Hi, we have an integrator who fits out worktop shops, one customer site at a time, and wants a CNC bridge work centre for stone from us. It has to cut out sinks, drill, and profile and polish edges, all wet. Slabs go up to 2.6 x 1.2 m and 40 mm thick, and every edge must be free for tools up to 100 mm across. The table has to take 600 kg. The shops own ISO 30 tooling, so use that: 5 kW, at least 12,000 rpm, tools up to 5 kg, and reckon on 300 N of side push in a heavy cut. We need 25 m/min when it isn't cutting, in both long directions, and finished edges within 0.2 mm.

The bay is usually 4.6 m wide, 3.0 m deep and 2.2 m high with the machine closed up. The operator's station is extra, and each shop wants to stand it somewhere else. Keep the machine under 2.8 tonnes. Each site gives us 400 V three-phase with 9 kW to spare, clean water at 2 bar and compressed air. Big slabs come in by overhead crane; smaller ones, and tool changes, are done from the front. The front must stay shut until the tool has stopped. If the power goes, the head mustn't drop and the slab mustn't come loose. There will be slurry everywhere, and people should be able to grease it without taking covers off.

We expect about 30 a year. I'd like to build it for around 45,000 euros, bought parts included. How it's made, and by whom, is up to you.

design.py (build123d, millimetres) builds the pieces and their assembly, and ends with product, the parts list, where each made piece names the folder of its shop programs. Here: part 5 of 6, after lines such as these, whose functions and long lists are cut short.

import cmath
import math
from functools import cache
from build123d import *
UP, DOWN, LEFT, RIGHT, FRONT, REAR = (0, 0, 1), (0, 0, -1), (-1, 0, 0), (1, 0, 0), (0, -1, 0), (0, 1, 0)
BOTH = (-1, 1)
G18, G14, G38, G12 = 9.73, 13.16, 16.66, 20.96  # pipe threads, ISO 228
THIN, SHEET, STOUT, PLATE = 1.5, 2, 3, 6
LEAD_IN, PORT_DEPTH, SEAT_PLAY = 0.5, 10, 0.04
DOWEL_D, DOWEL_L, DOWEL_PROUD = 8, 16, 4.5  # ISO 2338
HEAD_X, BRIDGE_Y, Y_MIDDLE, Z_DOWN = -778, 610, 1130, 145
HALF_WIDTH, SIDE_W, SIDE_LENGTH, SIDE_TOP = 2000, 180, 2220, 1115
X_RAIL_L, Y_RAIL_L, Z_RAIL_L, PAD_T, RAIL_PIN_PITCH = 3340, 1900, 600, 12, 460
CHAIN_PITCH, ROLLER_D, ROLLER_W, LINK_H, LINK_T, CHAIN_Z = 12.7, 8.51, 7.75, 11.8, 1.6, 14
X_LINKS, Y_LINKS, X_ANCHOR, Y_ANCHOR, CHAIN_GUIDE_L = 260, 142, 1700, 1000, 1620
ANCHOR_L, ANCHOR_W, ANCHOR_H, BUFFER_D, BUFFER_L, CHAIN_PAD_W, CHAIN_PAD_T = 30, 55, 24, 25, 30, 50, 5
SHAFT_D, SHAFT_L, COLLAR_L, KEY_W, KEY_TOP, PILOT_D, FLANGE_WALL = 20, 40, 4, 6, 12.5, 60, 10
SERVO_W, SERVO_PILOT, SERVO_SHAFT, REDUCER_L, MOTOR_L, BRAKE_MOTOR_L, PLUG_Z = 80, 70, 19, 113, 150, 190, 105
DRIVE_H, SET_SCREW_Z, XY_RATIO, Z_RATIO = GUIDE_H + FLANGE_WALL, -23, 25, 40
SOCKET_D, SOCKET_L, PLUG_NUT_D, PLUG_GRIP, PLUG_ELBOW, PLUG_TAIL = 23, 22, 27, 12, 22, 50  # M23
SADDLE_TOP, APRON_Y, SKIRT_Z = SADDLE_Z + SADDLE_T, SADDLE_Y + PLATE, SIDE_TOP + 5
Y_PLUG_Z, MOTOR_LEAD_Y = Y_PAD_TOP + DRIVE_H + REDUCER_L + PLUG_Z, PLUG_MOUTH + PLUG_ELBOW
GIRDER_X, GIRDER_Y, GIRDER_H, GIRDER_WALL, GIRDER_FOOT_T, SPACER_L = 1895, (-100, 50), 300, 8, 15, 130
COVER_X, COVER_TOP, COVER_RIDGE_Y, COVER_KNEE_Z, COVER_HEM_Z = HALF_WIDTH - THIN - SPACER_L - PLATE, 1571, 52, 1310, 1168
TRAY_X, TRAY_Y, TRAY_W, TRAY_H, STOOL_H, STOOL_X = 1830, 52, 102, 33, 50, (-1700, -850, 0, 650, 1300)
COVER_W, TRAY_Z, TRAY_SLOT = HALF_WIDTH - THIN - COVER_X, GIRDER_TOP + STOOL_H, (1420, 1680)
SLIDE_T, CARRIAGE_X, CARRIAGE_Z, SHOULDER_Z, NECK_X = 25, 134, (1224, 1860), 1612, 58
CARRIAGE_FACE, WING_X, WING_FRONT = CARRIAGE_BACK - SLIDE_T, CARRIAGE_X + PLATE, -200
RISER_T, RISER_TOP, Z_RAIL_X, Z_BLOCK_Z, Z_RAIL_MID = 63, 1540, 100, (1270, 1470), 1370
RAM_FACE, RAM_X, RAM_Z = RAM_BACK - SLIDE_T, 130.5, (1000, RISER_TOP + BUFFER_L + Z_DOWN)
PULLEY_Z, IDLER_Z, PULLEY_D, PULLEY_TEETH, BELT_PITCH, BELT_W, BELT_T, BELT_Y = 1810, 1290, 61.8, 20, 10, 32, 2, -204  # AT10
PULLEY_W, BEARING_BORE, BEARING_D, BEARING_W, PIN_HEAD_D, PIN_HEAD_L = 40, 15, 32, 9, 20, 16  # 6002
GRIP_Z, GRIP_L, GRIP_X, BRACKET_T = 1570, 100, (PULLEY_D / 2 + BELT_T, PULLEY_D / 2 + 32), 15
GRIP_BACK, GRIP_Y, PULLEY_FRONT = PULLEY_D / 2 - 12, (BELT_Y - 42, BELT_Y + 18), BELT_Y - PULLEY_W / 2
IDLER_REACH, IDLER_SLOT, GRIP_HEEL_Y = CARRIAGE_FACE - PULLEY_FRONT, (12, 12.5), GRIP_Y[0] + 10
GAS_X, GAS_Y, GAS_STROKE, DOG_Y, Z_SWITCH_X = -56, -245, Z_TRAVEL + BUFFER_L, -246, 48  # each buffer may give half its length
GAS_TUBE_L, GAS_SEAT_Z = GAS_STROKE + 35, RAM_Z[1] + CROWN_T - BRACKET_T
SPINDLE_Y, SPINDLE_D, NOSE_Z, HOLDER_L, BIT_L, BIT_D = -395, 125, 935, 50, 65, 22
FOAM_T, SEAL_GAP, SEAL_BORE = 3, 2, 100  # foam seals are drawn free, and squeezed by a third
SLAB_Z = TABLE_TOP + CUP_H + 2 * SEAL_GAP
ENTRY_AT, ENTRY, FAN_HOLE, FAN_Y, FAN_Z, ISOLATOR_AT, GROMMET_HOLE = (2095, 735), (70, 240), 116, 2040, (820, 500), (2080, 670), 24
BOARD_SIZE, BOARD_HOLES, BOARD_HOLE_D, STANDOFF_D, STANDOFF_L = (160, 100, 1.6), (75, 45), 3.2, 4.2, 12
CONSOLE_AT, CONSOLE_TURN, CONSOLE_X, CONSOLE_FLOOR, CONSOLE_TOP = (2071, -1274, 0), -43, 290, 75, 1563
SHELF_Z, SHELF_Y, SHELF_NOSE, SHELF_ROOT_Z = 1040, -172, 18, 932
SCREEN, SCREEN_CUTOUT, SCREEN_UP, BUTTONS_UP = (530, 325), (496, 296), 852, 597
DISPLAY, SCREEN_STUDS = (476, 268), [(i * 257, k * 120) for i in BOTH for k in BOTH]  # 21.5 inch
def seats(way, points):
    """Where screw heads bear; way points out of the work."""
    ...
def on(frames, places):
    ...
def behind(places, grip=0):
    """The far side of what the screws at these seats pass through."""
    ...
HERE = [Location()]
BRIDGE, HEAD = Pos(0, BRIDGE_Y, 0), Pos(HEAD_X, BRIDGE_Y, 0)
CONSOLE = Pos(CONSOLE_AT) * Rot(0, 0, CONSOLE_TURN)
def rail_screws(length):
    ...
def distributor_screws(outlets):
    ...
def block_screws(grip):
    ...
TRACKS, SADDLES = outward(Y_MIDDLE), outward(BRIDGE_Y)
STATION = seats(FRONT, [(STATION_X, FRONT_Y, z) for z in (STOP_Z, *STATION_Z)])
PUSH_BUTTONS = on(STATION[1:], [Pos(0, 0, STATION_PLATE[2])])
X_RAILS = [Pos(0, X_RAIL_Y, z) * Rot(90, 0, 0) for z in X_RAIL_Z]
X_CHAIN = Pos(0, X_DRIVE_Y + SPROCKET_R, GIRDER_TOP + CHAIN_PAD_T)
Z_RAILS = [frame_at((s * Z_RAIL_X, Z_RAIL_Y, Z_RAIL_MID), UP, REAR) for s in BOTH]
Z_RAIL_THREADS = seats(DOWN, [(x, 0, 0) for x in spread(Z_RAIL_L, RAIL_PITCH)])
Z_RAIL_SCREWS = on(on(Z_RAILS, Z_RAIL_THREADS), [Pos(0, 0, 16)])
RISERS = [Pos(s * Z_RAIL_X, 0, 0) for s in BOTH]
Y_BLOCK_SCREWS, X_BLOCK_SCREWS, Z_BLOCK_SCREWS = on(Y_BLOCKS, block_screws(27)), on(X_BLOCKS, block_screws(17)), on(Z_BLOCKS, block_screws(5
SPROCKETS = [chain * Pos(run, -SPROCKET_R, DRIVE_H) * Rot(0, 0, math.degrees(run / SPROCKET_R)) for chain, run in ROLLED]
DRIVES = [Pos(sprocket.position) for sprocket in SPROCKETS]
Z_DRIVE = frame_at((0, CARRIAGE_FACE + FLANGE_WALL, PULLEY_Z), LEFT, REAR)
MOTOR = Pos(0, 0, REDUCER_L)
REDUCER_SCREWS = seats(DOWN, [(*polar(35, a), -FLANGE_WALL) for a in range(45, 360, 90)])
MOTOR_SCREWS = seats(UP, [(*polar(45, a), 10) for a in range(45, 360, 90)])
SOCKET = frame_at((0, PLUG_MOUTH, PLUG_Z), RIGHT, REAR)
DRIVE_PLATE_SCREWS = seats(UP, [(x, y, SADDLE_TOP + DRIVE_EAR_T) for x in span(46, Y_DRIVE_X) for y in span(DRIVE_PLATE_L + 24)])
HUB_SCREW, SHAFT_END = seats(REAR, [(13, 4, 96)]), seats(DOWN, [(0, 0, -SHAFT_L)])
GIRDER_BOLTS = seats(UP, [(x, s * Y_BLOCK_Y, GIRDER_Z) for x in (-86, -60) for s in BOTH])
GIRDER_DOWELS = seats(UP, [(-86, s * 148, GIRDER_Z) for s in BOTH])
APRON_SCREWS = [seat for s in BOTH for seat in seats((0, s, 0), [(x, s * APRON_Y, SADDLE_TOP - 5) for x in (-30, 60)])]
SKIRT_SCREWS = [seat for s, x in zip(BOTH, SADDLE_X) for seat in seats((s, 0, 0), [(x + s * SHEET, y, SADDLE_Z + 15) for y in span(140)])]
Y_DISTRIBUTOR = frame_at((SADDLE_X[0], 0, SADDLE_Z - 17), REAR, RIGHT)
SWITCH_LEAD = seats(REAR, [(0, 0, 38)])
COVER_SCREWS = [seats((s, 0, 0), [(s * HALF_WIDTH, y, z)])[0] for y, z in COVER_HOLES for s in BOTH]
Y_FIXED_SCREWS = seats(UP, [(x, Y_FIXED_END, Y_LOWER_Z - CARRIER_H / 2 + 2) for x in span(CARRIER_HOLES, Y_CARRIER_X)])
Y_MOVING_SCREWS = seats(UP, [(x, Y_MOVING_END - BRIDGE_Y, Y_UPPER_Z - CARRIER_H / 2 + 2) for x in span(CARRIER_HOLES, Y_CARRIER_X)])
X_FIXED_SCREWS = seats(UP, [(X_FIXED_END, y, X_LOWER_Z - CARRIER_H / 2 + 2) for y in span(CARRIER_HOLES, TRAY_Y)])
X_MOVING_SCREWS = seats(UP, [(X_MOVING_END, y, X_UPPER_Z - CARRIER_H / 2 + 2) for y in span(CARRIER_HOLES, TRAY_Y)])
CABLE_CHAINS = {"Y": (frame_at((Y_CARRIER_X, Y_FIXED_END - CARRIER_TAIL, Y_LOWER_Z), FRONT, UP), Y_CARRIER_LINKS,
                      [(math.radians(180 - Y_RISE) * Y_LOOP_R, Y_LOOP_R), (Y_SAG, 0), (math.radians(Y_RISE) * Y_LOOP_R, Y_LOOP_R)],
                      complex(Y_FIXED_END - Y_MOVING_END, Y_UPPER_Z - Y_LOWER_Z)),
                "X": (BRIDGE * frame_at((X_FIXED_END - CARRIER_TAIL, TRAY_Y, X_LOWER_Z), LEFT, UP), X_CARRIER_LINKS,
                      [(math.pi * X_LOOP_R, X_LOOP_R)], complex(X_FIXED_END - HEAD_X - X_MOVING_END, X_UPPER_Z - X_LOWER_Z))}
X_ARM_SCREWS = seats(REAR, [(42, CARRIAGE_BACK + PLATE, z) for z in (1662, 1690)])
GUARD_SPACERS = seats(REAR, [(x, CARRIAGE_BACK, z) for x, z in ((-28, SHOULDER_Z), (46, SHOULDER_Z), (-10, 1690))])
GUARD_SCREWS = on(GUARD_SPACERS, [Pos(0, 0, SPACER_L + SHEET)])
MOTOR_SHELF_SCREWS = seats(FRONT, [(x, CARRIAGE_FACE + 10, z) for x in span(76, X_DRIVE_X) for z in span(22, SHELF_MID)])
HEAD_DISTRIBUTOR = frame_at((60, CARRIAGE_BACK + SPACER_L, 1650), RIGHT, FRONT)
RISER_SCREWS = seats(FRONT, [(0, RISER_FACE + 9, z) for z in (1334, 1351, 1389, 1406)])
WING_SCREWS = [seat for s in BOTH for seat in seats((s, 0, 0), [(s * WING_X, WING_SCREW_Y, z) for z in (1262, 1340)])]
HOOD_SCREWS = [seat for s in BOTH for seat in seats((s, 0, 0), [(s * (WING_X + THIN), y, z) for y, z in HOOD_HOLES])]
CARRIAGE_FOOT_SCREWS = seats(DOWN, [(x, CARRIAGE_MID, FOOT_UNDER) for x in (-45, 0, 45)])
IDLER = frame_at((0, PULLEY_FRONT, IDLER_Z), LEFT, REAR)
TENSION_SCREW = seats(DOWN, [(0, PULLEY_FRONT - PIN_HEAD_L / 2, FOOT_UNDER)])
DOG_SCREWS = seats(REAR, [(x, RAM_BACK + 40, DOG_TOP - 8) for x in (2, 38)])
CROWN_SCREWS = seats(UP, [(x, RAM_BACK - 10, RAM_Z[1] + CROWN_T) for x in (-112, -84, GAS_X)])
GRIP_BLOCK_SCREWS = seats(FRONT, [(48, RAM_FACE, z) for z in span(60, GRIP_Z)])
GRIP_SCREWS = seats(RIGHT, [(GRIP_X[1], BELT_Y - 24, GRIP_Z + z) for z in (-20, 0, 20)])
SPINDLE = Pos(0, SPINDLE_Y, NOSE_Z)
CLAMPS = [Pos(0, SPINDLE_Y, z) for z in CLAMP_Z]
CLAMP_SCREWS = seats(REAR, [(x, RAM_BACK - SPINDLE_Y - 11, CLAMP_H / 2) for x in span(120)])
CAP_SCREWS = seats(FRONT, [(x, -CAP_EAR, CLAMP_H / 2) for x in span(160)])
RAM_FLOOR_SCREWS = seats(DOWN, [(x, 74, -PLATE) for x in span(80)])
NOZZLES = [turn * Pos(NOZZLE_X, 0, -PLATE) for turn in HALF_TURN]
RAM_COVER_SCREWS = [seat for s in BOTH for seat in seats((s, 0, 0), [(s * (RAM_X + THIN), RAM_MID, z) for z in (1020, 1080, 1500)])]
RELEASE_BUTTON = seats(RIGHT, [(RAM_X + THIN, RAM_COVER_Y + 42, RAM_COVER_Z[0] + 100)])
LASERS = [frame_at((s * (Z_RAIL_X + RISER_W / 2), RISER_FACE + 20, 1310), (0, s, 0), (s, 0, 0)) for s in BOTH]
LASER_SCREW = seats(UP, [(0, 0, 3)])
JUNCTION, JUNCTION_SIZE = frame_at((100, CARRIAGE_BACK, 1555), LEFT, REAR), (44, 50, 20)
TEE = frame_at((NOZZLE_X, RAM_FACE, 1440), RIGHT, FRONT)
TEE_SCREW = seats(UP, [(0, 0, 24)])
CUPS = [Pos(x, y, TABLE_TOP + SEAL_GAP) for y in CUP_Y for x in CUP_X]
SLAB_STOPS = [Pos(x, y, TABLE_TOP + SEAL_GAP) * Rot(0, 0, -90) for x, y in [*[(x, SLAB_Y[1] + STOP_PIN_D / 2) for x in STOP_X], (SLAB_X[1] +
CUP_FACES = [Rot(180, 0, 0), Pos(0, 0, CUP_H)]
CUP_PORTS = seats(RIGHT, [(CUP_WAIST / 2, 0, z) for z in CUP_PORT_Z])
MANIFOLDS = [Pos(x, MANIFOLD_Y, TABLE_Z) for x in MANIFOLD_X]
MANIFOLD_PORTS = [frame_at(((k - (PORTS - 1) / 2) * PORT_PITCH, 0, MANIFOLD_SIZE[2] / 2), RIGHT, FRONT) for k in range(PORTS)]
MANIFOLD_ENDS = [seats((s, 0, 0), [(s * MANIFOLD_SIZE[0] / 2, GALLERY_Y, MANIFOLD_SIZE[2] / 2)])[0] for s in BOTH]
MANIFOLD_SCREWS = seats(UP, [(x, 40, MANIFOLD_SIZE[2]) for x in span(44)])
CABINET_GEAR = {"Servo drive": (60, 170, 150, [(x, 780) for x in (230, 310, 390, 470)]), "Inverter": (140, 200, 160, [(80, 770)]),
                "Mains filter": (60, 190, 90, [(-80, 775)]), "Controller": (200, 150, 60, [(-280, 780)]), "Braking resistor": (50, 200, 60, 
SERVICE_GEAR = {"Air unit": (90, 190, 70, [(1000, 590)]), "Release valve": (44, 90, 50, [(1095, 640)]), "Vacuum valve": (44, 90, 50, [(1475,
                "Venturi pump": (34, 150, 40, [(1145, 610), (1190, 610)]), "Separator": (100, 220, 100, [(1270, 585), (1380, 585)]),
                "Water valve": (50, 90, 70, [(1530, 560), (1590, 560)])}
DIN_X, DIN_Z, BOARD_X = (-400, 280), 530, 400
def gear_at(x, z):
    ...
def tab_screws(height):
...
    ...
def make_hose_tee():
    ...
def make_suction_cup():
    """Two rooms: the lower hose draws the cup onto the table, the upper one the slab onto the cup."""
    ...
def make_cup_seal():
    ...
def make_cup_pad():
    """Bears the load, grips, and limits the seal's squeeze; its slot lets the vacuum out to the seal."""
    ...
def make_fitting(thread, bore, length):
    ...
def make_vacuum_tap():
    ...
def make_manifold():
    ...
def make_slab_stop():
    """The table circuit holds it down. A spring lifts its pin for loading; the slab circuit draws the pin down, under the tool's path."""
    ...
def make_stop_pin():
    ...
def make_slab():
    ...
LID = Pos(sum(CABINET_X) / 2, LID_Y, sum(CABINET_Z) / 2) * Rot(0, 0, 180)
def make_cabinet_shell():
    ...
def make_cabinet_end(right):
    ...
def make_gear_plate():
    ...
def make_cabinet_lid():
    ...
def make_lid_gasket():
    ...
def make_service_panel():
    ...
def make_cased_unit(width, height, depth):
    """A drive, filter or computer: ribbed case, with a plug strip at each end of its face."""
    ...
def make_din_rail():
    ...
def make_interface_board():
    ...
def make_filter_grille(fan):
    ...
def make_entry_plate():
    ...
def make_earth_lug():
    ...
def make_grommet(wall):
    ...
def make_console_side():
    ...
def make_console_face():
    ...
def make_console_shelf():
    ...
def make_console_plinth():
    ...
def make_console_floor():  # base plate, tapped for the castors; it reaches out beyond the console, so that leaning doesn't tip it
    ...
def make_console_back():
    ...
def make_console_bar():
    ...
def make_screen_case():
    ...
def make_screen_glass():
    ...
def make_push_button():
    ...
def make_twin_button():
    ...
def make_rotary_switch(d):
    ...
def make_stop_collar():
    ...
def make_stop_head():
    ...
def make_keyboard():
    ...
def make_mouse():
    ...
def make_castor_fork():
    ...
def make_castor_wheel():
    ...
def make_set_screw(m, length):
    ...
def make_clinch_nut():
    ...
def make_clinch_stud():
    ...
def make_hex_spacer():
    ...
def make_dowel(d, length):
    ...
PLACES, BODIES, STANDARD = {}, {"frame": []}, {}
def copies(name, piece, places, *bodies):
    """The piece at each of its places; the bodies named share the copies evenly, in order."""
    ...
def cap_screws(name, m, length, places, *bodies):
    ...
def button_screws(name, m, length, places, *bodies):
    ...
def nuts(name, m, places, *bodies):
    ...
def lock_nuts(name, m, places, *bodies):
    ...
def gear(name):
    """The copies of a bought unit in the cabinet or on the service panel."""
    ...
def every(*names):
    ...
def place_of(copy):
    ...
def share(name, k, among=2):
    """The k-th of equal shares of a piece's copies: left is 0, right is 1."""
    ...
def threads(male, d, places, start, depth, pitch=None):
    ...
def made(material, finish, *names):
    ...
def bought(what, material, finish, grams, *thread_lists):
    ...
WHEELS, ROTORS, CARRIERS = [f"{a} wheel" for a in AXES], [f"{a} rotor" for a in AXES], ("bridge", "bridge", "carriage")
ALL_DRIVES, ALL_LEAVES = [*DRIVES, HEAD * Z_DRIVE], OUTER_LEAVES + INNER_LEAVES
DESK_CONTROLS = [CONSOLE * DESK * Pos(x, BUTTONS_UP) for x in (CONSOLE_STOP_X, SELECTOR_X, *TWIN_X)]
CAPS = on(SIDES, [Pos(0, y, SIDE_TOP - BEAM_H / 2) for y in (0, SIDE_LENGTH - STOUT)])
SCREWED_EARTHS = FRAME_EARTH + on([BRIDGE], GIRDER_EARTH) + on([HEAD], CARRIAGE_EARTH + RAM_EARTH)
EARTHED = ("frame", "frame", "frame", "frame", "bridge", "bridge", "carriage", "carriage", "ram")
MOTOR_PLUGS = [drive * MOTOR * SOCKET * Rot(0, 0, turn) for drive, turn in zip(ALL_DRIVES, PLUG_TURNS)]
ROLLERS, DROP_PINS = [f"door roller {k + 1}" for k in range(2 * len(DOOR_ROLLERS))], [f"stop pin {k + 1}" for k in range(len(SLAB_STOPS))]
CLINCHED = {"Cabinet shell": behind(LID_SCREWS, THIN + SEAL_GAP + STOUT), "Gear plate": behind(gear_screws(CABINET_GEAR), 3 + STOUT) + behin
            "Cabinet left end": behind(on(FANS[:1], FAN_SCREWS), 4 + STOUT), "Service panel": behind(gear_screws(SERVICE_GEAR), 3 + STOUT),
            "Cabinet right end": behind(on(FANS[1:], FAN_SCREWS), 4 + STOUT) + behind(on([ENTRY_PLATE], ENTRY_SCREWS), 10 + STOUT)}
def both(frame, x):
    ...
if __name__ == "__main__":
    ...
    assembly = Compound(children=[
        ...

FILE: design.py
        *copies("Moving bracket", make_carrier_end(True), [frame * Pos(end.real, 0, end.imag) for frame, *_, end in CABLE_CHAINS.values()], "bridge", "carriage"),  # Moving bracket
        *copies("Y link", make_carrier_link(), list(carrier_links("Y").values()), *carrier_links("Y")),  # Y link
        *copies("X link", make_carrier_link(), list(carrier_links("X").values()), *carrier_links("X")),  # X link
        *button_screws("Fixed end screw", 5, 12, Y_FIXED_SCREWS + on([BRIDGE], X_FIXED_SCREWS), "frame", "bridge"),  # Fixed end screw
        *button_screws("Moving end screw", 5, 16, on([BRIDGE], Y_MOVING_SCREWS) + on([HEAD], X_MOVING_SCREWS), "bridge", "carriage"),  # Moving end screw
        *lock_nuts("Chain end nut", 5, behind(PLACES["Fixed end screw"], 2 + SHEET) + behind(PLACES["Moving end screw"], 2 + PLATE), "frame", *CARRIERS),  # Chain end nut

        *copies("Reducer case", make_reducer_case(), DRIVES, *CARRIERS),  # Reducer case
        *copies("Reducer output", make_reducer_output(), SPROCKETS, *WHEELS[:3]),  # Reducer output
        *copies("Reducer input", make_reducer_input(), DRIVES, *ROTORS[:3]),  # Reducer input
        *copies("Motor case", make_motor_case(MOTOR_L), on(DRIVES, [MOTOR]), *CARRIERS),  # Motor case
        *copies("Motor rotor", make_motor_rotor(), on(DRIVES, [MOTOR]), *ROTORS[:3]),  # Motor rotor
        *copies("Z reducer case", make_reducer_case(), [HEAD * Z_DRIVE], "carriage"),  # Z reducer case
        *copies("Z reducer output", make_reducer_output(), [HEAD * Z_DRIVE], "Z wheel"),  # Z reducer output
        *copies("Z reducer input", make_reducer_input(), [HEAD * Z_DRIVE], "Z rotor"),  # Z reducer input
        *copies("Z motor case", make_motor_case(BRAKE_MOTOR_L), [HEAD * Z_DRIVE * MOTOR], "carriage"),  # Z motor case
        *copies("Z motor rotor", make_motor_rotor(), [HEAD * Z_DRIVE * MOTOR], "Z rotor"),  # Z motor rotor
        *cap_screws("Reducer screw", 6, 20, on(ALL_DRIVES, REDUCER_SCREWS), "bridge", "carriage"),  # Reducer screw
        *cap_screws("Motor screw", 6, 20, on(on(ALL_DRIVES, [MOTOR]), MOTOR_SCREWS), "bridge", "carriage"),  # Motor screw
        *copies("Motor plug", make_plug(True), MOTOR_PLUGS, "bridge", "carriage"),  # Motor plug
        *cap_screws("Hub screw", 4, 12, on(ALL_DRIVES, HUB_SCREW), *ROTORS),  # Hub screw
        *copies("Sprocket", make_sprocket(), SPROCKETS, *WHEELS[:3]),  # Sprocket
        *copies("Set screw", make_set_screw(6, 10), on(SPROCKETS, seats(RIGHT, [(KEY_TOP + 10, 0, SET_SCREW_Z)])), *WHEELS[:3]),  # Set screw

        *copies("Saddle", make_saddle(), SADDLES, "bridge"),  # Saddle
        *cap_screws("Y block screw", 6, 35, on(SADDLES, Y_BLOCK_SCREWS), "bridge"),  # Y block screw
        *copies("Drive plate", make_drive_plate(), SADDLES, "bridge"),  # Drive plate
        *cap_screws("Drive plate screw", 8, 30, on(SADDLES, DRIVE_PLATE_SCREWS), "bridge"),  # Drive plate screw
        *copies("Apron", make_apron(), on(SADDLES, [Pos(0, s * (APRON_Y - PLATE / 2), 0) for s in BOTH]), "bridge"),  # Apron
        *button_screws("Apron screw", 5, 16, on(SADDLES, APRON_SCREWS), "bridge"),  # Apron screw
        *copies("Skirt", make_skirt(False), SADDLES, "bridge"),  # Skirt
        *copies("Inner skirt", make_skirt(True), SADDLES, "bridge"),  # Inner skirt
        *button_screws("Skirt screw", 5, 12, on(SADDLES, SKIRT_SCREWS), "bridge"),  # Skirt screw
        *copies("Saddle distributor", make_distributor(2), on(SADDLES, [Y_DISTRIBUTOR]), "bridge"),  # Saddle distributor
        *copies("Head distributor", make_distributor(8), [HEAD * HEAD_DISTRIBUTOR], "carriage"),  # Head distributor
        *button_screws("Distributor screw", 5, 10, on(PLACES["Saddle distributor"], distributor_screws(2)) + on(PLACES["Head distributor"], distributor_screws(8)), *CARRIERS),  # Distributor screw
        *copies("Girder", make_girder(), [BRIDGE], "bridge"),  # Girder
        *copies("Girder foot", make_girder_foot(), SADDLES, "bridge"),  # Girder foot
        *cap_screws("Girder bolt", 10, 35, on(SADDLES, GIRDER_BOLTS), "bridge"),  # Girder bolt
        *copies("Girder dowel", make_dowel(DOWEL_D, 30), on(on(SADDLES, GIRDER_DOWELS), [Pos(0, 0, -30)]), "bridge"),  # Girder dowel
        *copies("Bulkhead", make_bulkhead(), both(BRIDGE, COVER_X + PLATE / 2), "bridge"),  # Bulkhead
        *copies("Cover stud", make_cover_stud(), on([BRIDGE], COVER_SCREWS[:4]), "bridge"),  # Cover stud
        *copies("Hex spacer", make_hex_spacer(), on(on([BRIDGE], COVER_SCREWS[4:]), [Pos(0, 0, -THIN - SPACER_L)]) + on([HEAD], GUARD_SPACERS), *CARRIERS, "carriage", "carriage"),  # Hex spacer
        *copies("Cover wrap", make_cover_wrap(), both(BRIDGE, COVER_X + COVER_W / 2), "bridge"),  # Cover wrap
        *copies("Cover back", make_cover_back(), PLACES["Cover wrap"], "bridge"),  # Cover back
        *copies("Cover end", make_cover_end(), both(BRIDGE, HALF_WIDTH - THIN / 2), "bridge"),  # Cover end
        *button_screws("Cover screw", 6, 12, on([BRIDGE], COVER_SCREWS), "bridge"),  # Cover screw
        *copies("Y chain arm", make_y_chain_arm(), [BRIDGE], "bridge"),  # Y chain arm
        *copies("Tray stool", make_tray_stool(), [BRIDGE * Pos(x + 30, TRAY_Y - 5, TRAY_Z - STOOL_H / 2) * Rot(0, 0, 90) for x in STOOL_X], "bridge"),  # Tray stool
        *copies("Left X tray", make_x_tray(-1), [BRIDGE], "bridge"),  # Left X tray
        *copies("Right X tray", make_x_tray(1), [BRIDGE], "bridge"),  # Right X tray
        *copies("X pad", make_x_pad(), on([BRIDGE], X_RAILS), "bridge"),  # X pad
        *copies("Chain pad", make_chain_pad(), [BRIDGE], "bridge"),  # Chain pad
        *copies("Bellows ledge", make_bellows_ledge(), [BRIDGE], "bridge"),  # Bellows ledge
        *copies("X rail", make_rail(X_RAIL_L), on([BRIDGE], X_RAILS), "bridge"),  # X rail
        *cap_screws("X rail screw", 6, 20, on(on([BRIDGE], X_RAILS), rail_screws(X_RAIL_L)), "bridge"),  # X rail screw
        *copies("X chain", make_roller_chain(X_LINKS, X_ANCHOR), [BRIDGE * X_CHAIN * Pos(0, 0, CHAIN_Z)], "bridge"),  # X chain
        *copies("X bellows left", make_x_bellows(COVER_X + HEAD_X - WING_X), [BRIDGE * Pos(-COVER_X, 0, 0)], "bridge"),  # X bellows left
        *copies("X bellows right", make_x_bellows(COVER_X - HEAD_X - WING_X), [HEAD * Pos(WING_X, 0, 0)], "bridge"),  # X bellows right

        *copies("Carriage", make_carriage(), [HEAD], "carriage"),  # Carriage
        *cap_screws("X block screw", 6, 25, on([HEAD], X_BLOCK_SCREWS), "carriage"),  # X block screw
        *copies("Motor shelf", make_motor_shelf(), [HEAD], "carriage"),  # Motor shelf
        *cap_screws("Motor shelf screw", 8, 30, on([HEAD], MOTOR_SHELF_SCREWS), "carriage"),  # Motor shelf screw
        *copies("Riser", make_riser(), on([HEAD], RISERS), "carriage"),  # Riser
        *cap_screws("Z block screw", 6, 60, on(on([HEAD], RISERS), Z_BLOCK_SCREWS), "carriage"),  # Z block screw
        *cap_screws("Riser screw", 8, 70, on(on([HEAD], RISERS), RISER_SCREWS), "carriage"),  # Riser screw
        *copies("Wing", make_wing(), both(HEAD, WING_X - PLATE / 2), "carriage"),  # Wing
        *button_screws("Wing screw", 6, 16, on([HEAD], WING_SCREWS), "carriage"),  # Wing screw
        *copies("Carriage foot", make_carriage_foot(), [HEAD], "carriage"),  # Carriage foot
        *cap_screws("Carriage foot screw", 8, 30, on([HEAD], CARRIAGE_FOOT_SCREWS), "carriage"),  # Carriage foot screw
        *copies("X chain arm", make_x_chain_arm(), [HEAD], "carriage"),  # X chain arm
        *cap_screws("Chain arm screw", 6, 20, on([HEAD], X_ARM_SCREWS), "carriage"),  # Chain arm screw
        *copies("Head guard", make_head_guard(), [HEAD], "carriage"),  # Head guard
        *button_screws("Guard screw", 6, 12, on([HEAD], GUARD_SCREWS), "carriage"),  # Guard screw
        *copies("Drive pulley", make_drive_pulley(), [HEAD * Z_DRIVE], "Z wheel"),  # Drive pulley
        *copies("Shaft washer", make_shaft_washer(), on([HEAD], seats(FRONT, [(0, PULLEY_FRONT, PULLEY_Z)])), "Z wheel"),  # Shaft washer
        *cap_screws("Pulley screw", 6, 35, on(PLACES["Shaft washer"], [Pos(0, 0, 4)]), "Z wheel"),  # Pulley screw
        *copies("Idler pulley", make_idler_pulley(), [HEAD * IDLER], "idler"),  # Idler pulley
        *copies("Bearing outer ring", make_ring(20.5, BEARING_D, BEARING_W), [HEAD * IDLER * Pos(0, 0, z) for z in (0, PULLEY_W - BEARING_W)], "idler"),  # Bearing outer ring
        *copies("Bearing inner ring", make_ring(BEARING_BORE, 20.4, BEARING_W), PLACES["Bearing outer ring"], "carriage"),  # Bearing inner ring
        *copies("Idler pin", make_idler_pin(), [HEAD * IDLER], "carriage"),  # Idler pin
        *copies("Bearing spacer", make_bearing_spacer(), [HEAD * IDLER * Pos(0, 0, BEARING_W)], "carriage"),  # Bearing spacer
        *copies("Idler spacer", make_idler_spacer(), [HEAD * IDLER * Pos(0, 0, PULLEY_W)], "carriage"),  # Idler spacer
        *copies("Idler washer", make_ring(13, 24, 2.5), [HEAD * IDLER * Pos(0, 0, IDLER_REACH + SLIDE_T)], "carriage"),  # Idler washer
        *lock_nuts("Idler nut", 12, on(PLACES["Idler washer"], [Pos(0, 0, 2.5)]), "carriage"),  # Idler nut
        *cap_screws("Belt tension screw", 6, 90, on([HEAD], TENSION_SCREW), "carriage"),  # Belt tension screw
        *copies("Belt", make_belt(), [HEAD * Pos(0, BELT_Y, (PULLEY_Z + IDLER_Z) / 2)], "carriage"),  # Belt
        *copies("Gas spring tube", make_gas_tube(), [HEAD * Pos(GAS_X, GAS_Y, CARRIAGE_Z[0])], "carriage"),  # Gas spring tube
        *copies("Laser", make_laser(), on([HEAD], LASERS), "carriage"),  # Laser
        *cap_screws("Laser screw", 5, 12, on(on([HEAD], LASERS), LASER_SCREW), "carriage"),  # Laser screw
        *copies("Junction box", make_cased_unit(*JUNCTION_SIZE), [HEAD * JUNCTION], "carriage"),  # Junction box
        *button_screws("Junction screw", 5, 12, on([HEAD * JUNCTION], tab_screws(JUNCTION_SIZE[1])), "carriage"),  # Junction screw
        *copies("Hood side", make_hood_side(), both(HEAD, WING_X + THIN / 2), "carriage"),  # Hood side
        *copies("Hood roof", make_hood_roof(), [HEAD], "carriage"),  # Hood roof
        *copies("Hood front", make_hood_front(), [HEAD], "carriage"),  # Hood front
        *button_screws("Hood screw", 6, 16, on([HEAD], HOOD_SCREWS), "carriage"),  # Hood screw

        *copies("Ram", make_ram(), [HEAD], "ram"),  # Ram
        *copies("Z rail", make_z_rail(), on([HEAD], Z_RAILS), "ram"),  # Z rail
        *cap_screws("Z rail screw", 6, 25, on([HEAD], Z_RAIL_SCREWS), "ram"),  # Z rail screw
        *copies("Z boot", make_z_boot(), on(PLACES["Z rail"], [Pos(RAM_Z[0] - Z_RAIL_MID, 0, 0)]), "carriage"),  # Z boot
        *copies("Crown", make_crown(), [HEAD], "ram"),  # Crown
        *cap_screws("Crown screw", 8, 65, on([HEAD], CROWN_SCREWS), "ram"),  # Crown screw
        *copies("Gas spring rod", make_gas_rod(), [HEAD * Pos(GAS_X, GAS_Y, GAS_SEAT_Z)], "ram"),  # Gas spring rod
        *lock_nuts("Gas spring nut", 8, on(PLACES["Gas spring rod"], [Pos(0, 0, BRACKET_T)]), "ram"),  # Gas spring nut
        *copies("Stop dog", make_stop_dog(), [HEAD], "ram"),  # Stop dog
        *cap_screws("Dog screw", 6, 55, on([HEAD], DOG_SCREWS), "ram"),  # Dog screw
        *copies("Belt block", make_belt_block(), [HEAD], "ram"),  # Belt block
        *cap_screws("Belt block screw", 8, 40, on([HEAD], GRIP_BLOCK_SCREWS), "ram"),  # Belt block screw
        *copies("Belt plate", make_belt_plate(), [HEAD], "ram"),  # Belt plate
        *cap_screws("Belt clamp screw", 6, 45, on([HEAD], GRIP_SCREWS), "ram"),  # Belt clamp screw
        *copies("Spindle cradle", make_spindle_cradle(), on([HEAD], CLAMPS), "ram"),  # Spindle cradle
        *cap_screws("Cradle screw", 10, 35, on(on([HEAD], CLAMPS), CLAMP_SCREWS), "ram"),  # Cradle screw
        *copies("Spindle cap", make_spindle_cap(), on([HEAD], CLAMPS), "ram"),  # Spindle cap
        *cap_screws("Spindle cap screw", 10, 70, on(on([HEAD], CLAMPS), CAP_SCREWS), "ram"),  # Spindle cap screw
        *copies("Spindle housing", make_spindle_housing(), [HEAD * SPINDLE], "ram"),  # Spindle housing
        *copies("Spindle shaft", make_spindle_shaft(), [HEAD * SPINDLE], "spindle"),  # Spindle shaft
        *copies("Spindle plug", make_plug(False), [HEAD * SPINDLE * SPINDLE_SOCKET], "ram"),  # Spindle plug
        *copies("Tool holder", make_tool_holder(), [HEAD * SPINDLE], "spindle"),  # Tool holder
        *copies("Finger bit", make_finger_bit(), [HEAD * SPINDLE * Pos(0, 0, -HOLDER_L)], "spindle"),  # Finger bit
        *copies("Ram floor", make_ram_floor(), [HEAD * CLAMPS[0]], "ram"),  # Ram floor
        *cap_screws("Ram floor screw", 6, 20, on([HEAD * CLAMPS[0]], RAM_FLOOR_SCREWS), "ram"),  # Ram floor screw
        *copies("Nozzle", make_nozzle(), on([HEAD * CLAMPS[0]], NOZZLES), "ram"),  # Nozzle
        *copies("Hose tee", make_hose_tee(), [HEAD * TEE], "ram"),  # Hose tee
        *cap_screws("Tee screw", 5, 35, on([HEAD * TEE], TEE_SCREW), "ram"),  # Tee screw
        *copies("Ram cover", make_ram_cover(), [HEAD], "ram"),  # Ram cover
        *copies("Ram cover side", make_ram_cover_side(), [HEAD], "ram"),  # Ram cover side
        *button_screws("Ram cover screw", 5, 12, on([HEAD], RAM_COVER_SCREWS), "ram"),  # Ram cover screw
        *copies("Release button", make_push_button(), on([HEAD], RELEASE_BUTTON), "ram"),  # Release button
        *copies("Release button nut", make_ring(22, 30, 6), behind(PLACES["Release button"], THIN), "ram"),  # Release button nut

        *copies("Suction cup", make_suction_cup(), CUPS),  # Suction cup
        *copies("Cup seal", make_cup_seal(), on(CUPS, CUP_FACES)),  # Cup seal
        *copies("Cup pad", make_cup_pad(), on(CUPS, CUP_FACES)),  # Cup pad
        *copies("Cup fitting", make_fitting(G18, 6, 20), on(CUPS + SLAB_STOPS, CUP_PORTS)),  # Cup fitting
        *copies("Manifold", make_manifold(), MANIFOLDS),  # Manifold
        *cap_screws("Manifold screw", 6, 40, on(MANIFOLDS, MANIFOLD_SCREWS)),  # Manifold screw
        *copies("Vacuum tap", make_vacuum_tap(), on(MANIFOLDS, MANIFOLD_PORTS)),  # Vacuum tap
        *copies("Manifold plug", make_fitting(G38, 0, 6), on(MANIFOLDS, MANIFOLD_ENDS[:1])),  # Manifold plug
        *copies("Manifold fitting", make_fitting(G38, 10, 28), on(MANIFOLDS, MANIFOLD_ENDS[1:])),  # Manifold fitting
        *copies("Slab stop", make_slab_stop(), SLAB_STOPS),  # Slab stop
        *copies("Stop pin", make_stop_pin(), SLAB_STOPS, *DROP_PINS),  # Stop pin
        *copies("Slab", make_slab(), [Pos(0, 0, SLAB_Z)]),  # Slab

        *copies("Cabinet shell", make_cabinet_shell(), HERE),  # Cabinet shell
        *copies("Cabinet left end", make_cabinet_end(False), HERE),  # Cabinet left end
        *copies("Cabinet right end", make_cabinet_end(True), HERE),  # Cabinet right end
        *copies("Gear plate", make_gear_plate(), HERE),  # Gear plate
        *copies("Cabinet lid", make_cabinet_lid(), [LID]),  # Cabinet lid
        *copies("Lid gasket", make_lid_gasket(), [LID]),  # Lid gasket
        *copies("Lid spacer", make_ring(5.3, 10, SEAL_GAP), behind(LID_SCREWS, THIN)),  # Lid spacer
        *button_screws("Lid screw", 5, 10, LID_SCREWS),  # Lid screw
        *copies("Clinch nut", make_clinch_nut(), sum(CLINCHED.values(), [])),  # Clinch nut
        *copies("Service panel", make_service_panel(), HERE),  # Service panel
        *cap_screws("Cabinet bolt", 6, 12, CABINET_BOLTS + SERVICE_BOLTS),  # Cabinet bolt
        *gear("Servo drive"),  # Servo drive
        *gear("Inverter"),  # Inverter
        *gear("Mains filter"),  # Mains filter
        *gear("Controller"),  # Controller
        *gear("Braking resistor"),  # Braking resistor
        *gear("Air unit"),  # Air unit
        *gear("Release valve"),  # Release valve
        *gear("Vacuum valve"),  # Vacuum valve
        *gear("Venturi pump"),  # Venturi pump
        *gear("Separator"),  # Separator
        *gear("Water valve"),  # Water valve
        *button_screws("Unit screw", 5, 10, gear_screws(CABINET_GEAR) + gear_screws(SERVICE_GEAR) + DIN_SCREWS),  # Unit screw
        *copies("Mounting rail", make_din_rail(), [gear_at(DIN_X[1], DIN_Z)]),  # Mounting rail
        *gear("Main breaker"),  # Main breaker
        *gear("Control breaker"),  # Control breaker
        *gear("Drive breaker"),  # Drive breaker
        *gear("Contactor"),  # Contactor
        *gear("Safety relay"),  # Safety relay
        *gear("Power supply"),  # Power supply
        *gear("Terminal row"),  # Terminal row
        *gear("Standstill monitor"),  # Standstill monitor
        *copies("Earth lock washer", make_ring(5.3, 10, 1), PLATE_EARTH + LID_EARTH + SCREWED_EARTHS, *EARTHED),  # Earth lock washer
        *copies("Earth lug", make_earth_lug(), on(PLACES["Earth lock washer"], [Pos(0, 0, 1)]), *EARTHED),  # Earth lug
        *copies("Earth stud", make_clinch_stud(), on(PLATE_EARTH, [Pos(0, 0, -STOUT)]) + on(LID_EARTH, [Pos(0, 0, -THIN)])),  # Earth stud
        *nuts("Earth nut", 5, on(PLATE_EARTH + LID_EARTH, [Pos(0, 0, 2)])),  # Earth nut
        *cap_screws("Earth screw", 5, 10, on(SCREWED_EARTHS, [Pos(0, 0, 2)]), *EARTHED[2:]),  # Earth screw
        *copies("Interface board", make_interface_board(), [BOARD]),  # Interface board
        *copies("Standoff", make_ring(3, STANDOFF_D, STANDOFF_L), on(on([BOARD], BOARD_SCREWS), [Pos(0, 0, -BOARD_SIZE[2] - STANDOFF_L)])),  # Standoff
        *cap_screws("Board screw", 3, 8, on([BOARD], BOARD_SCREWS)),  # Board screw
        *copies("Outlet filter", make_filter_grille(False), FANS[:1]),  # Outlet filter
        *copies("Filter fan", make_filter_grille(True), FANS[1:]),  # Filter fan
        *cap_screws("Fan screw", 5, 10, on(FANS, FAN_SCREWS)),  # Fan screw
        *copies("Entry plate", make_entry_plate(), [ENTRY_PLATE]),  # Entry plate
        *button_screws("Entry screw", 5, 16, on([ENTRY_PLATE], ENTRY_SCREWS)),  # Entry screw
        *copies("Isolator", make_rotary_switch(64), [ISOLATOR]),  # Isolator
        *copies("Beam grommet", make_grommet(STOUT), on(CAPS[2:3], seats(FRONT, [(-50, 0, 0)])) + on(CAPS[3:], seats(REAR, [(-50, STOUT, 0)])) + on(PLACES["Rear bellows end"], SWITCH_LEAD)),  # Beam grommet
        *copies("Bulkhead grommet", make_grommet(PLATE), on(PLACES["Bulkhead"], seats(RIGHT, [(PLATE / 2, MOTOR_LEAD_Y, Y_PLUG_Z)])), "bridge"),  # Bulkhead grommet
        *copies("Grommet", make_grommet(SHEET), on(WALLS[1:], WALL_GROMMETS) + on([CONSOLE], CONSOLE_GROMMET)),  # Grommet

        *copies("Console side", make_console_side(), both(CONSOLE, CONSOLE_X - SHEET / 2)),  # Console side
        *copies("Console face", make_console_face(), [CONSOLE]),  # Console face
        *copies("Console shelf", make_console_shelf(), [CONSOLE]),  # Console shelf
        *copies("Console plinth", make_console_plinth(), [CONSOLE]),  # Console plinth
        *copies("Console floor", make_console_floor(), [CONSOLE]),  # Console floor
        *copies("Console bar", make_console_bar(), on([CONSOLE], BACK_BARS)),  # Console bar
        *copies("Console back", make_console_back(), [CONSOLE]),  # Console back
        *button_screws("Console screw", 5, 12, on(on([CONSOLE], BACK_BARS), BACK_SCREWS)),  # Console screw
        *copies("Castor fork", make_castor_fork(), on([CONSOLE], CASTORS)),  # Castor fork
        *copies("Castor wheel", make_castor_wheel(), on([CONSOLE], CASTORS)),  # Castor wheel
        *copies("Computer", make_cased_unit(*COMPUTER_SIZE), [CONSOLE * COMPUTER]),  # Computer
        *copies("Console terminals", make_cased_unit(*DESK_TERMINALS_SIZE), [CONSOLE * DESK_TERMINALS]),  # Console terminals
        *button_screws("Computer screw", 5, 10, on([CONSOLE], FLOOR_SCREWS)),  # Computer screw
        *copies("Screen case", make_screen_case(), [CONSOLE * DESK * Pos(0, SCREEN_UP)]),  # Screen case
        *copies("Screen glass", make_screen_glass(), PLACES["Screen case"]),  # Screen glass
        *nuts("Screen nut", 5, behind(on(PLACES["Screen case"], [Pos(*stud) for stud in SCREEN_STUDS]), SHEET)),  # Screen nut
        *copies("Stop collar", make_stop_collar(), [STATION[0], DESK_CONTROLS[0]]),  # Stop collar
        *copies("Stop head", make_stop_head(), PLACES["Stop collar"]),  # Stop head
        *copies("Button plate", make_button_plate(), HERE),  # Button plate
        *copies("Push button", make_push_button(), PUSH_BUTTONS),  # Push button
        *copies("Selector", make_rotary_switch(30), DESK_CONTROLS[1:2]),  # Selector
        *copies("Twin button", make_twin_button(), DESK_CONTROLS[2:]),  # Twin button
        *copies("Ring nut", make_ring(22, 30, 6), behind(STATION, THIN) + behind([ISOLATOR], STOUT) + behind(DESK_CONTROLS, SHEET)),  # Ring nut
        *copies("Keyboard", make_keyboard(), [CONSOLE * Pos(-40, -35, SHELF_Z)]),  # Keyboard
        *copies("Mouse", make_mouse(), [CONSOLE * Pos(235, -60, SHELF_Z)]),  # Mouse
    ])

    PALE, RED, STEEL, BLACK = "#d8d6d0 paint", "#c8161d paint", "steel", "black plastic"
    S235, DC01, ALUMINIUM = "mild steel S235", "steel DC01", "aluminium 6061-T6"
    SERVO = "brushless servo motor 400 V 1 kW 3.2 Nm 3000 rpm with absolute encoder"
    BRAKED, REDUCER, Z_REDUCER = SERVO + " and 24 V spring brake 4.5 Nm", *[f"planetary reducer size 80, {ratio}:1, with taper roller output bearings" for ratio in (XY_RATIO, Z_RATIO)]
    MOTOR_SPINDLE = "liquid-cooled motor spindle 400 V, 5 kW from 6000 to 13800 rpm, ISO 30 with ball gripper, clamp sensors and thermistor"
    HINGE, GAS, CASTOR = "polyamide hinge 78 x 52", f"gas spring 10/22 with grease chamber, stroke {GAS_STROKE}, 450 N", "swivel castor 50 with brake and M10 stem, for 50 kg"
    STOP, MONITOR = "emergency stop button 22 mm, two NC contacts, 24 V", "touch screen 21.5 inch 24 V 30 W"
    ROLLER, DROP_STOP = "vee track roller 24 x 12, acetal tyre on a sealed stainless ball bearing, hub tapped M6", "vacuum drop stop 120 with sprung pin 25, stroke 32"
    CHAIN = "nickel-plated roller chain 08B-1 with self-lubricating bushes, {} links, with M8 anchor bolts"
    socket_thread, plug_thread = threads(True, SOCKET_D, [SOCKET], 0, PLUG_GRIP + 2, 1), threads(False, SOCKET_D, HERE, 0, PLUG_GRIP, 1)
    reducer_threads = threads(False, 6, REDUCER_SCREWS, FLANGE_WALL, 12) + threads(False, 6, on([MOTOR], MOTOR_SCREWS), 10, 14)
    button_thread, hub_thread, shaft_thread = threads(True, 22, HERE, 0, 16, 1.5), threads(False, 4, HUB_SCREW, 4.75, 11), threads(False, 6, SHAFT_END, 0, 16)

    def chain_threads(anchor):
        return threads(True, 8, [seats((s, 0, 0), [(s * (anchor + ANCHOR_L + 18), 0, 0)])[0] for s in BOTH], 0, 60)

    pieces = {
        **made(S235, PALE, "Front beam", "Rear beam", "Front leg", "Rear leg", "Side tie", "Middle beam", "Overhang stub", "Overhang post", "Left top beam", "Right top beam",
               "Tube cap", "Foot plate", "Basin half", "Drain", "Bearer", "Manifold bearer", "Cabinet arm", "Left wall panel", "Right wall panel", "Mullion", "Wall post",
               "Wall post cap", "Wall lug", "Wall rail", "Hinge pad", "Y pad", "Front bellows end", "Rear bellows end", "Apron", "Girder", "Girder foot", "Bulkhead", "Cover stud", "Tray stool",
               "Bearer cap", "Mullion cap", "Left X tray", "Right X tray", "X pad", "Chain pad", "Bellows ledge", "Kerb", "Sill bracket", "X chain arm", "Console floor", "Console bar"),
        **made(DC01, PALE, "Side flap", "Flap drip", "Y tray", "Skirt", "Inner skirt", "Head guard", "Ram cover", "Ram cover side", "Cabinet shell", "Cabinet left end", "Cabinet right end", "Gear plate", "Cabinet lid",
               "Service panel", "Console side", "Console face", "Console shelf", "Console plinth", "Console back"),
        **made(DC01, RED, "Left sill", "Middle sill", "Right sill", "Left post", "Right post", "Post cap", "Outer leaf", "Left inner leaf", "Right inner leaf", "Door baffle", "Cover wrap", "Cover back", "Cover end",
               "Hood side", "Hood roof", "Hood front"),
        **made(S235, RED, "Sill bar", "Gutter end", "Gutter dam", "Stile", "Handle stile", "Pivot block", "Door keeper", "Y chain arm"),
        **made(S235, "zinc steel", "Chain anchor", "Buffer block", "Carriage foot", "Stop dog", "Belt plate"),
        **made(S235, "black paint", "Wing", "Bellows frame"),
        **made(ALUMINIUM, "anodised aluminium", "Slider", "Saddle", "Carriage", "Motor shelf", "Riser", "Ram", "Crown", "Belt block", "Spindle cradle", "Spindle cap", "Ram floor",
               "Suction cup", "Manifold", "Drive plate", "Y striker", "X striker", "Button plate"),
        **made("aluminium 6063-T6", "anodised aluminium", "Door track"),
        **made("stainless steel 303", "stainless steel", "Bearing spacer", "Idler spacer", "Shaft washer"), **made("stainless steel 420", "stainless steel", "Idler pin"),
        **made("steel C45", "blackened steel", "Sprocket"), **made("phosphor bronze", "bronze", "Pivot bush"), **made("PC", "clear", "Window"),
        **made("acetal (POM)", BLACK, "Chain guide"), **made("rubber EPDM", "black rubber", "Cup pad"), **made("foam", "black rubber", "Cup seal", "Lid gasket", "Window gasket"),  # closed-cell EPDM
        **made("FR4", "green plastic", "Interface board"),
        **STANDARD,
        "Wall rail screw": {"bought": "ISO4017 M8x50", "finish": "stainless steel"},
        "Set screw": {"bought": "ISO4026 M6x10"}, "Dowel": {"bought": f"ISO2338 {DOWEL_D}x{DOWEL_L}"}, "Girder dowel": {"bought": "ISO2338 8x30"},
        "Idler washer": {"bought": "ISO7089 M12"}, "Standoff": {"bought": "STANDOFF M3x12"}, "Clinch nut": {"bought": "CLINCH M5"}, "Earth stud": {"bought": "STUD M5x12"},
        "Pivot screw": bought("shoulder screw ISO 7379 10 x 30, M8", "stainless steel 304", "stainless steel", 33, threads(True, 8, HERE, 0, 13)),
        "Hex spacer": bought("hexagon spacer M6 x 130, male and female", STEEL, "zinc steel", 88, threads(True, 6, HERE, 0, 10), threads(False, 6, HERE, -SPACER_L, 14)),
        "Window washer": bought("large washer ISO 7093 M5 A2", "stainless steel 304", "stainless steel", 1.5),
        "Lid spacer": bought("spacer washer 5.3 x 10 x 2", "PA6", BLACK, 0.1),
        "Bearing outer ring": {"bought": "BEARING 6002"}, "Bearing inner ring": {"bought": "BEARING 6002"},
        "Levelling foot": bought("levelling foot M20 x 100", STEEL, "zinc steel", 390, threads(True, 20, HERE, -100, 91)),
        "Table": bought("gauged and resin-sealed sandstone slab 2700 x 1200 x 60", "stone", "#6b665e paint", 467000),
        "Slab": {**bought("granite worktop 30 thick", "stone", "#c9b39a paint", 65000), "prop": True},
        "Hinge pin leaf": bought(HINGE, "PA6-GF30", BLACK, 35), "Hinge eye leaf": bought(HINGE, "PA6-GF30", BLACK, 22),
        "Handle": bought("bow handle 112", "PA6-GF30", BLACK, 65),
        "Door stop": bought("rubber buffer 16 x 15 with M6 stud", "rubber NR", "black rubber", 9, threads(True, 6, HERE, 0, 12)),
        "Door switch": bought("guard locking safety switch 24 V 8 W IP67, locked by spring, 1000 N, with door and bolt contacts", "PBT-GF30", BLACK, 320),
        "Door tongue": bought("actuator tongue for the guard locking switch", "stainless steel 304", "stainless steel", 22),
        "Roller hub": bought(ROLLER, "stainless steel 420", "stainless steel", 14, threads(False, 6, HERE, 0, 21)), "Roller tyre": bought(ROLLER, "acetal (POM)", BLACK, 8),
        "Slab stop": bought(DROP_STOP, "aluminium", "anodised aluminium", 1150, threads(False, G18, CUP_PORTS, 0, PORT_DEPTH)), "Stop pin": bought(DROP_STOP, "stainless steel 304", "stainless steel", 230),
        **{f"{axis} rail": bought(f"passivated profile rail size 25 x {length}" + ", tapped from below" * (axis == "Z"), STEEL, STEEL, round(3.2 * length),
                                  threads(False, 6, Z_RAIL_THREADS, 0, 12) * (axis == "Z")) for axis, length in zip("XYZ", (X_RAIL_L, Y_RAIL_L, Z_RAIL_L))},
        "Guide block": bought("linear guide block size 25, four ball rows, sealed, medium preload, with grease fitting", STEEL, STEEL, 510, threads(False, 6, block_screws(0), 0, 10)),
        **{f"{name} distributor": bought(f"progressive grease distributor with nipple, {outlets} outlets", "aluminium", "aluminium", grams, threads(False, 5, distributor_screws(outlets), SHEET, 12))
           for name, outlets, grams in [("Saddle", 2, 70), ("Head", 8, 160)]},
        "Y chain": bought(CHAIN.format(Y_LINKS), STEEL, "nickel", 1360, chain_threads(Y_ANCHOR)),
        "X chain": bought(CHAIN.format(X_LINKS), STEEL, "nickel", 2370, chain_threads(X_ANCHOR)),
        "Buffer": bought("polyurethane buffer 25 x 30, 90 Shore A, with M8 stud", "rubber PU", "black rubber", 30, threads(True, 8, HERE, 0, 12)),
        "Home switch": bought("inductive proximity sensor 24 V IP67, top-sensing, 4 mm on all metals", "PBT-GF30", "#e0a010 plastic", 20),
        **{name: bought(f"pleated way cover of coated fabric with a stiffener in each fold, {kind}", "fabric", "#1c1d21 plastic", grams)
           for name, kind, grams in [("Y bellows front", "Y front", 600), ("Y bellows rear", "Y rear", 600), ("X bellows left", "X left", 1900), ("X bellows right", "X right", 1900)]},
        "Z boot": bought("pleated rail cover of coated fabric, size 25", "fabric", "light grey plastic", 50),
        "Y link": bought("cable chain 77 x 25 with shelves, R200", "PA6-GF30", BLACK, 42), "X link": bought("cable chain 77 x 25 with shelves, R75", "PA6-GF30", BLACK, 42),
        "Fixed bracket": bought("cable chain bracket 77 x 25 with pins and strain relief", "PA6-GF30", BLACK, 32), "Moving bracket": bought("cable chain bracket 77 x 25 with eyes and strain relief", "PA6-GF30", BLACK, 30),
        **{f"{name} {part}": bought(what, STEEL, *more) for name, what in [("Reducer", REDUCER), ("Z reducer", Z_REDUCER)]
           for part, *more in [("case", "blackened steel", 1800, reducer_threads), ("output", STEEL, 650, shaft_thread), ("input", STEEL, 150, hub_thread)]},
        "Motor case": bought(SERVO, "aluminium", "black paint", 2500, socket_thread), "Motor rotor": bought(SERVO, STEEL, STEEL, 900),
        "Z motor case": bought(BRAKED, "aluminium", "black paint", 3200, socket_thread), "Z motor rotor": bought(BRAKED, STEEL, STEEL, 950),
        "Motor plug": bought("keyed hybrid plug M23, angled", "zinc", "nickel", 130, plug_thread), "Spindle plug": bought("keyed power plug M23, straight", "zinc", "nickel", 110, plug_thread),
        "Drive pulley": bought("toothed pulley 20 AT10, keyed bore 20", "aluminium", "aluminium", 290), "Idler pulley": bought("toothed idler pulley 20 AT10, bored 32 N7", "aluminium", "aluminium", 230),
        "Belt": bought("toothed belt 32 AT10 x 1240 with steel cords", "rubber", "black rubber", 230),
        "Gas spring tube": bought(GAS, STEEL, "black paint", 380, threads(True, 8, HERE, 0, 12)), "Gas spring rod": bought(GAS, STEEL, "chrome", 210, threads(True, 8, HERE, -BRACKET_T - 10, BRACKET_T + 10)),
        "Laser": bought("cross-line laser 24 V 5 mW in its holder", "aluminium", "black paint", 110),
        "Junction box": bought("sensor junction box, four M12 sockets, 24 V", "PBT-GF30", BLACK, 90),
        "Spindle housing": bought(MOTOR_SPINDLE, "stainless steel 304", "stainless steel", 19000, threads(True, SOCKET_D, [SPINDLE_SOCKET], 0, PLUG_GRIP + 2, 1)),
        "Spindle shaft": bought(MOTOR_SPINDLE, STEEL, "nickel", 7000),
        "Tool holder": bought("stainless tool holder ISO 30 to G1/2 with pull stud", "stainless steel 420", "stainless steel", 650, threads(False, G12, HERE, HOLDER_L - 18, 18)),
        "Finger bit": bought("diamond finger bit 22 x 40, G1/2", STEEL, "blackened steel", 200, threads(True, G12, HERE, -14, 14)),
        "Nozzle": bought("jointed coolant nozzle G1/4 with tap", "acetal (POM)", "#1c3c78 plastic", 45, threads(True, G14, HERE, -8, 8)),
        "Hose tee": bought("push-in distributor block 12 to 10 and 10", "brass", "nickel", 90),
        "Cup fitting": bought("push-in fitting G1/8 for tube 8", "brass", "nickel", 14, threads(True, G18, HERE, 0, 8)),
        "Vacuum tap": bought("venting mini ball valve G1/8 for tube 8", "brass", "nickel", 40, threads(True, G18, HERE, 0, 8)),
        "Manifold plug": bought("blanking plug G3/8", "brass", "nickel", 30, threads(True, G38, HERE, 0, 8)),
        "Manifold fitting": bought("push-in fitting G3/8 for tube 12", "brass", "nickel", 45, threads(True, G38, HERE, 0, 8)),
        "Servo drive": bought("servo amplifier 400 V 3 A, 9 A peak, with braking resistor, 24 V logic supply and safe torque off", "aluminium", "dark grey plastic", 1400),
        "Inverter": bought("frequency inverter 400 V 13 A with brake chopper, 24 V logic supply and safe torque off", "aluminium", "dark grey plastic", 3600),
        "Braking resistor": bought("braking resistor 100 ohm 200 W, 6 kW for 2 s, in an aluminium case", "aluminium", "aluminium", 800),
        "Standstill monitor": bought("two-channel standstill monitor 24 V, sensing the motor's voltage", "PA6", "#e8c010 plastic", 320),
        "Console terminals": bought("terminal box with strain relief, for supply, network and two stop channels", "PA6", "light grey plastic", 180),
        "Mains filter": bought("three-phase mains filter 400 V 30 A", STEEL, "zinc steel", 1200),
        "Controller": bought("motion controller with inputs and outputs 24 V 20 W", "aluminium", "dark grey plastic", 900),
        **{f"{name} breaker": bought(f"three-pole circuit breaker 400 V {amperes} A", "PA6", "light grey plastic", 350) for name, amperes in [("Main", 20), ("Drive", 10), ("Control", 6)]},
        "Contactor": bought("contactor 400 V 25 A, coil 24 V", "PA6", "light grey plastic", 480),
        "Safety relay": bought("two-channel safety relay 24 V with delayed contacts", "PA6", "#e8c010 plastic", 200),
        "Power supply": bought("power supply 400 V to 24 V 20 A", "aluminium", "aluminium", 1200), "Terminal row": bought("row of rail terminals, with earth terminals and fused 24 V terminals", "PA6", "light grey plastic", 400),

        "Earth lock washer": bought("serrated lock washer DIN 6798 M5 A2", "stainless steel 304", "stainless steel", 0.3), "Earth lug": bought("crimp ring lug M5 for 6 mm2", "copper", "nickel", 2),
        "Mounting rail": bought("top-hat rail 35 x 7.5", STEEL, "zinc steel", 210),
        "Air unit": bought("air filter regulator 10 bar with pressure switch", "aluminium", "aluminium", 1100),
        "Release valve": bought("3/2 solenoid air valve 24 V 3 W, normally closed", "aluminium", "aluminium", 250),
        "Vacuum valve": bought("3/2 solenoid vacuum valve 24 V 3 W, normally open", "aluminium", "aluminium", 300),
        "Venturi pump": bought("venturi vacuum pump 100 l/min with non-return valve and air saving control", "aluminium", "aluminium", 300), "Separator": bought("water separator 1 l with vacuum switch", "aluminium", "aluminium", 1300),
        "Water valve": bought("solenoid water valve G1/2 24 V 8 W with flow switch", "brass", "brass", 650),
        "Outlet filter": bought("outlet filter 140", "ABS", "light grey plastic", 120), "Filter fan": bought("filter fan 140, 24 V 5 W", "ABS", "light grey plastic", 400),
        "Entry plate": bought("cable entry plate with 14 single and multiple sealing grommets and strain relief", "PA6", BLACK, 200),
        "Isolator": bought("main isolator switch 400 V 32 A", "PA6", "#c8161d plastic", 150, button_thread),
        **{name: bought(f"cable grommet {GROMMET_HOLE} for {wall} mm", "rubber", "black rubber", 4) for name, wall in [("Grommet", SHEET), ("Beam grommet", STOUT), ("Bulkhead grommet", PLATE)]},
        "Castor fork": bought(CASTOR, STEEL, "zinc steel", 150, threads(True, 10, HERE, -15, 15)), "Castor wheel": bought(CASTOR, "PA6", "#3a1a18 plastic", 45),
        "Computer": bought("industrial computer 24 V 90 W", "aluminium", "black paint", 3500),
        "Screen case": bought(MONITOR, "aluminium", BLACK, 5200, threads(True, 5, [Pos(*stud) for stud in SCREEN_STUDS], 0, 12)), "Screen glass": bought(MONITOR, "glass", "#dfe9f2 plastic", 600),
        "Stop collar": bought(STOP, "PA6", "#f0c010 plastic", 50, button_thread), "Stop head": bought(STOP, "PA6", "#d81818 plastic", 15),
        "Push button": bought("push button 22 mm, one NO and two NC contacts, 24 V", "PA6", "light grey plastic", 35, button_thread), "Twin button": bought("twin push button 22 mm 24 V", "PA6", "grey plastic", 45, button_thread),
        "Selector": bought("selector switch 22 mm 24 V", "PA6", BLACK, 40, button_thread), "Ring nut": bought("ring nut M22 x 1.5", "PA6", BLACK, 3, threads(False, 22, HERE, -6, 6, 1.5)),
        "Keyboard": bought("wireless keyboard", "ABS", "dark grey plastic", 550), "Mouse": bought("wireless mouse", "ABS", "dark grey plastic", 90),
    }
    pieces.update({"Release button": pieces["Push button"], "Release button nut": pieces["Ring nut"]})

    top_beams, long_beams, panels = every("Left top beam", "Right top beam"), every("Front beam", "Rear beam"), every("Left wall panel", "Right wall panel")
    sills, posts, inner_leaves, legs = every("Left sill", "Middle sill", "Right sill"), every("Left post", "Right post"), every("Left inner leaf", "Right inner leaf"), every("Front leg", "Rear leg")
    bearers = sorted(every("Bearer", "Manifold bearer"), key=lambda copy: place_of(copy).position.X)
    clinch_sheets = dict(zip(every("Clinch nut"), [sheet for sheet, places in CLINCHED.items() for _ in places]))
    # MAG fillet welds; the basin and the caps are seal-welded, and sheet under 2 mm is stitched.
    welds = [
        (long_beams, legs), (every("Foot plate"), ["Front leg-1", "Rear leg-1", "Front leg-2", "Rear leg-2"]),
        *[(beams, every(leg)) for beams in (every("Side tie"), every("Middle beam"), top_beams) for leg in ("Front leg", "Rear leg")],
        (every("Overhang stub"), every("Rear leg")), (every("Overhang stub"), every("Overhang post")),
        *[(every(name), top_beams) for name in ("Overhang post", "Tube cap", "Y pad", "Front bellows end", "Rear bellows end")], (every("Hinge pad"), every("Middle beam")),
        (every("Sill bracket"), ["Front beam-1"]), (every("Kerb"), every("Middle beam")), (every("Flap drip"), every("Side flap")), (every("Gutter dam"), sills[::2]),
        *[(every("Basin half", "Bearer", "Manifold bearer"), [beam]) for beam in long_beams], (every("Basin half"), every("Middle beam")),
        (["Basin half-1"], ["Basin half-2"]), (every("Drain"), every("Basin half")), (every("Cabinet arm", "Mullion", "Wall post") + panels, ["Rear beam-1"]),
        (panels, ["Mullion-1"]), (panels, every("Wall post")), (every("Wall lug"), panels), (every("Wall post cap"), every("Wall post")), (["Mullion cap-1"], ["Mullion-1"]),
        *[(share("Bearer cap", k), bearers) for k in (0, 1)], (every("Door keeper"), every("Outer leaf")),
        (sills, ["Sill bar-1"]), (sills[::2], every("Gutter end")), (sills[::2], sills[1:2]), (every("Post cap"), posts),
        (every("Stile"), [posts[0], "Outer leaf-1", "Outer leaf-1", posts[1], "Outer leaf-2", "Outer leaf-2"]), (every("Handle stile"), inner_leaves), (every("Pivot block"), inner_leaves),
        (every("Girder foot", "Bulkhead", "X pad", "Chain pad", "Bellows ledge", "Tray stool"), ["Girder-1"]),
        (every("Cover stud"), every("Bulkhead", "Bulkhead")), (every("Tray stool")[:3], ["Left X tray-1"]), (every("Tray stool")[2:], ["Right X tray-1"]),
        (every("Cover wrap"), every("Cover end")), (every("Cover back"), every("Cover end")), (["Ram cover side-1"], ["Ram cover-1"]),
        (["Y chain arm-1"], ["Cover end-2"]), (every("Hood side", "Hood front"), ["Hood roof-1"]), (every("Hood side"), ["Hood front-1"]),
        (every("Cabinet left end", "Cabinet right end", "Gear plate"), ["Cabinet shell-1"]),
        *[(every("Console face", "Console shelf", "Console plinth", "Console floor", "Console bar"), [side]) for side in every("Console side")],
    ]
    y_bellows, x_bellows = every("Y bellows front", "Y bellows rear"), every("X bellows left", "X bellows right")
    pads, z_boots = every("Cup pad"), every("Z boot")
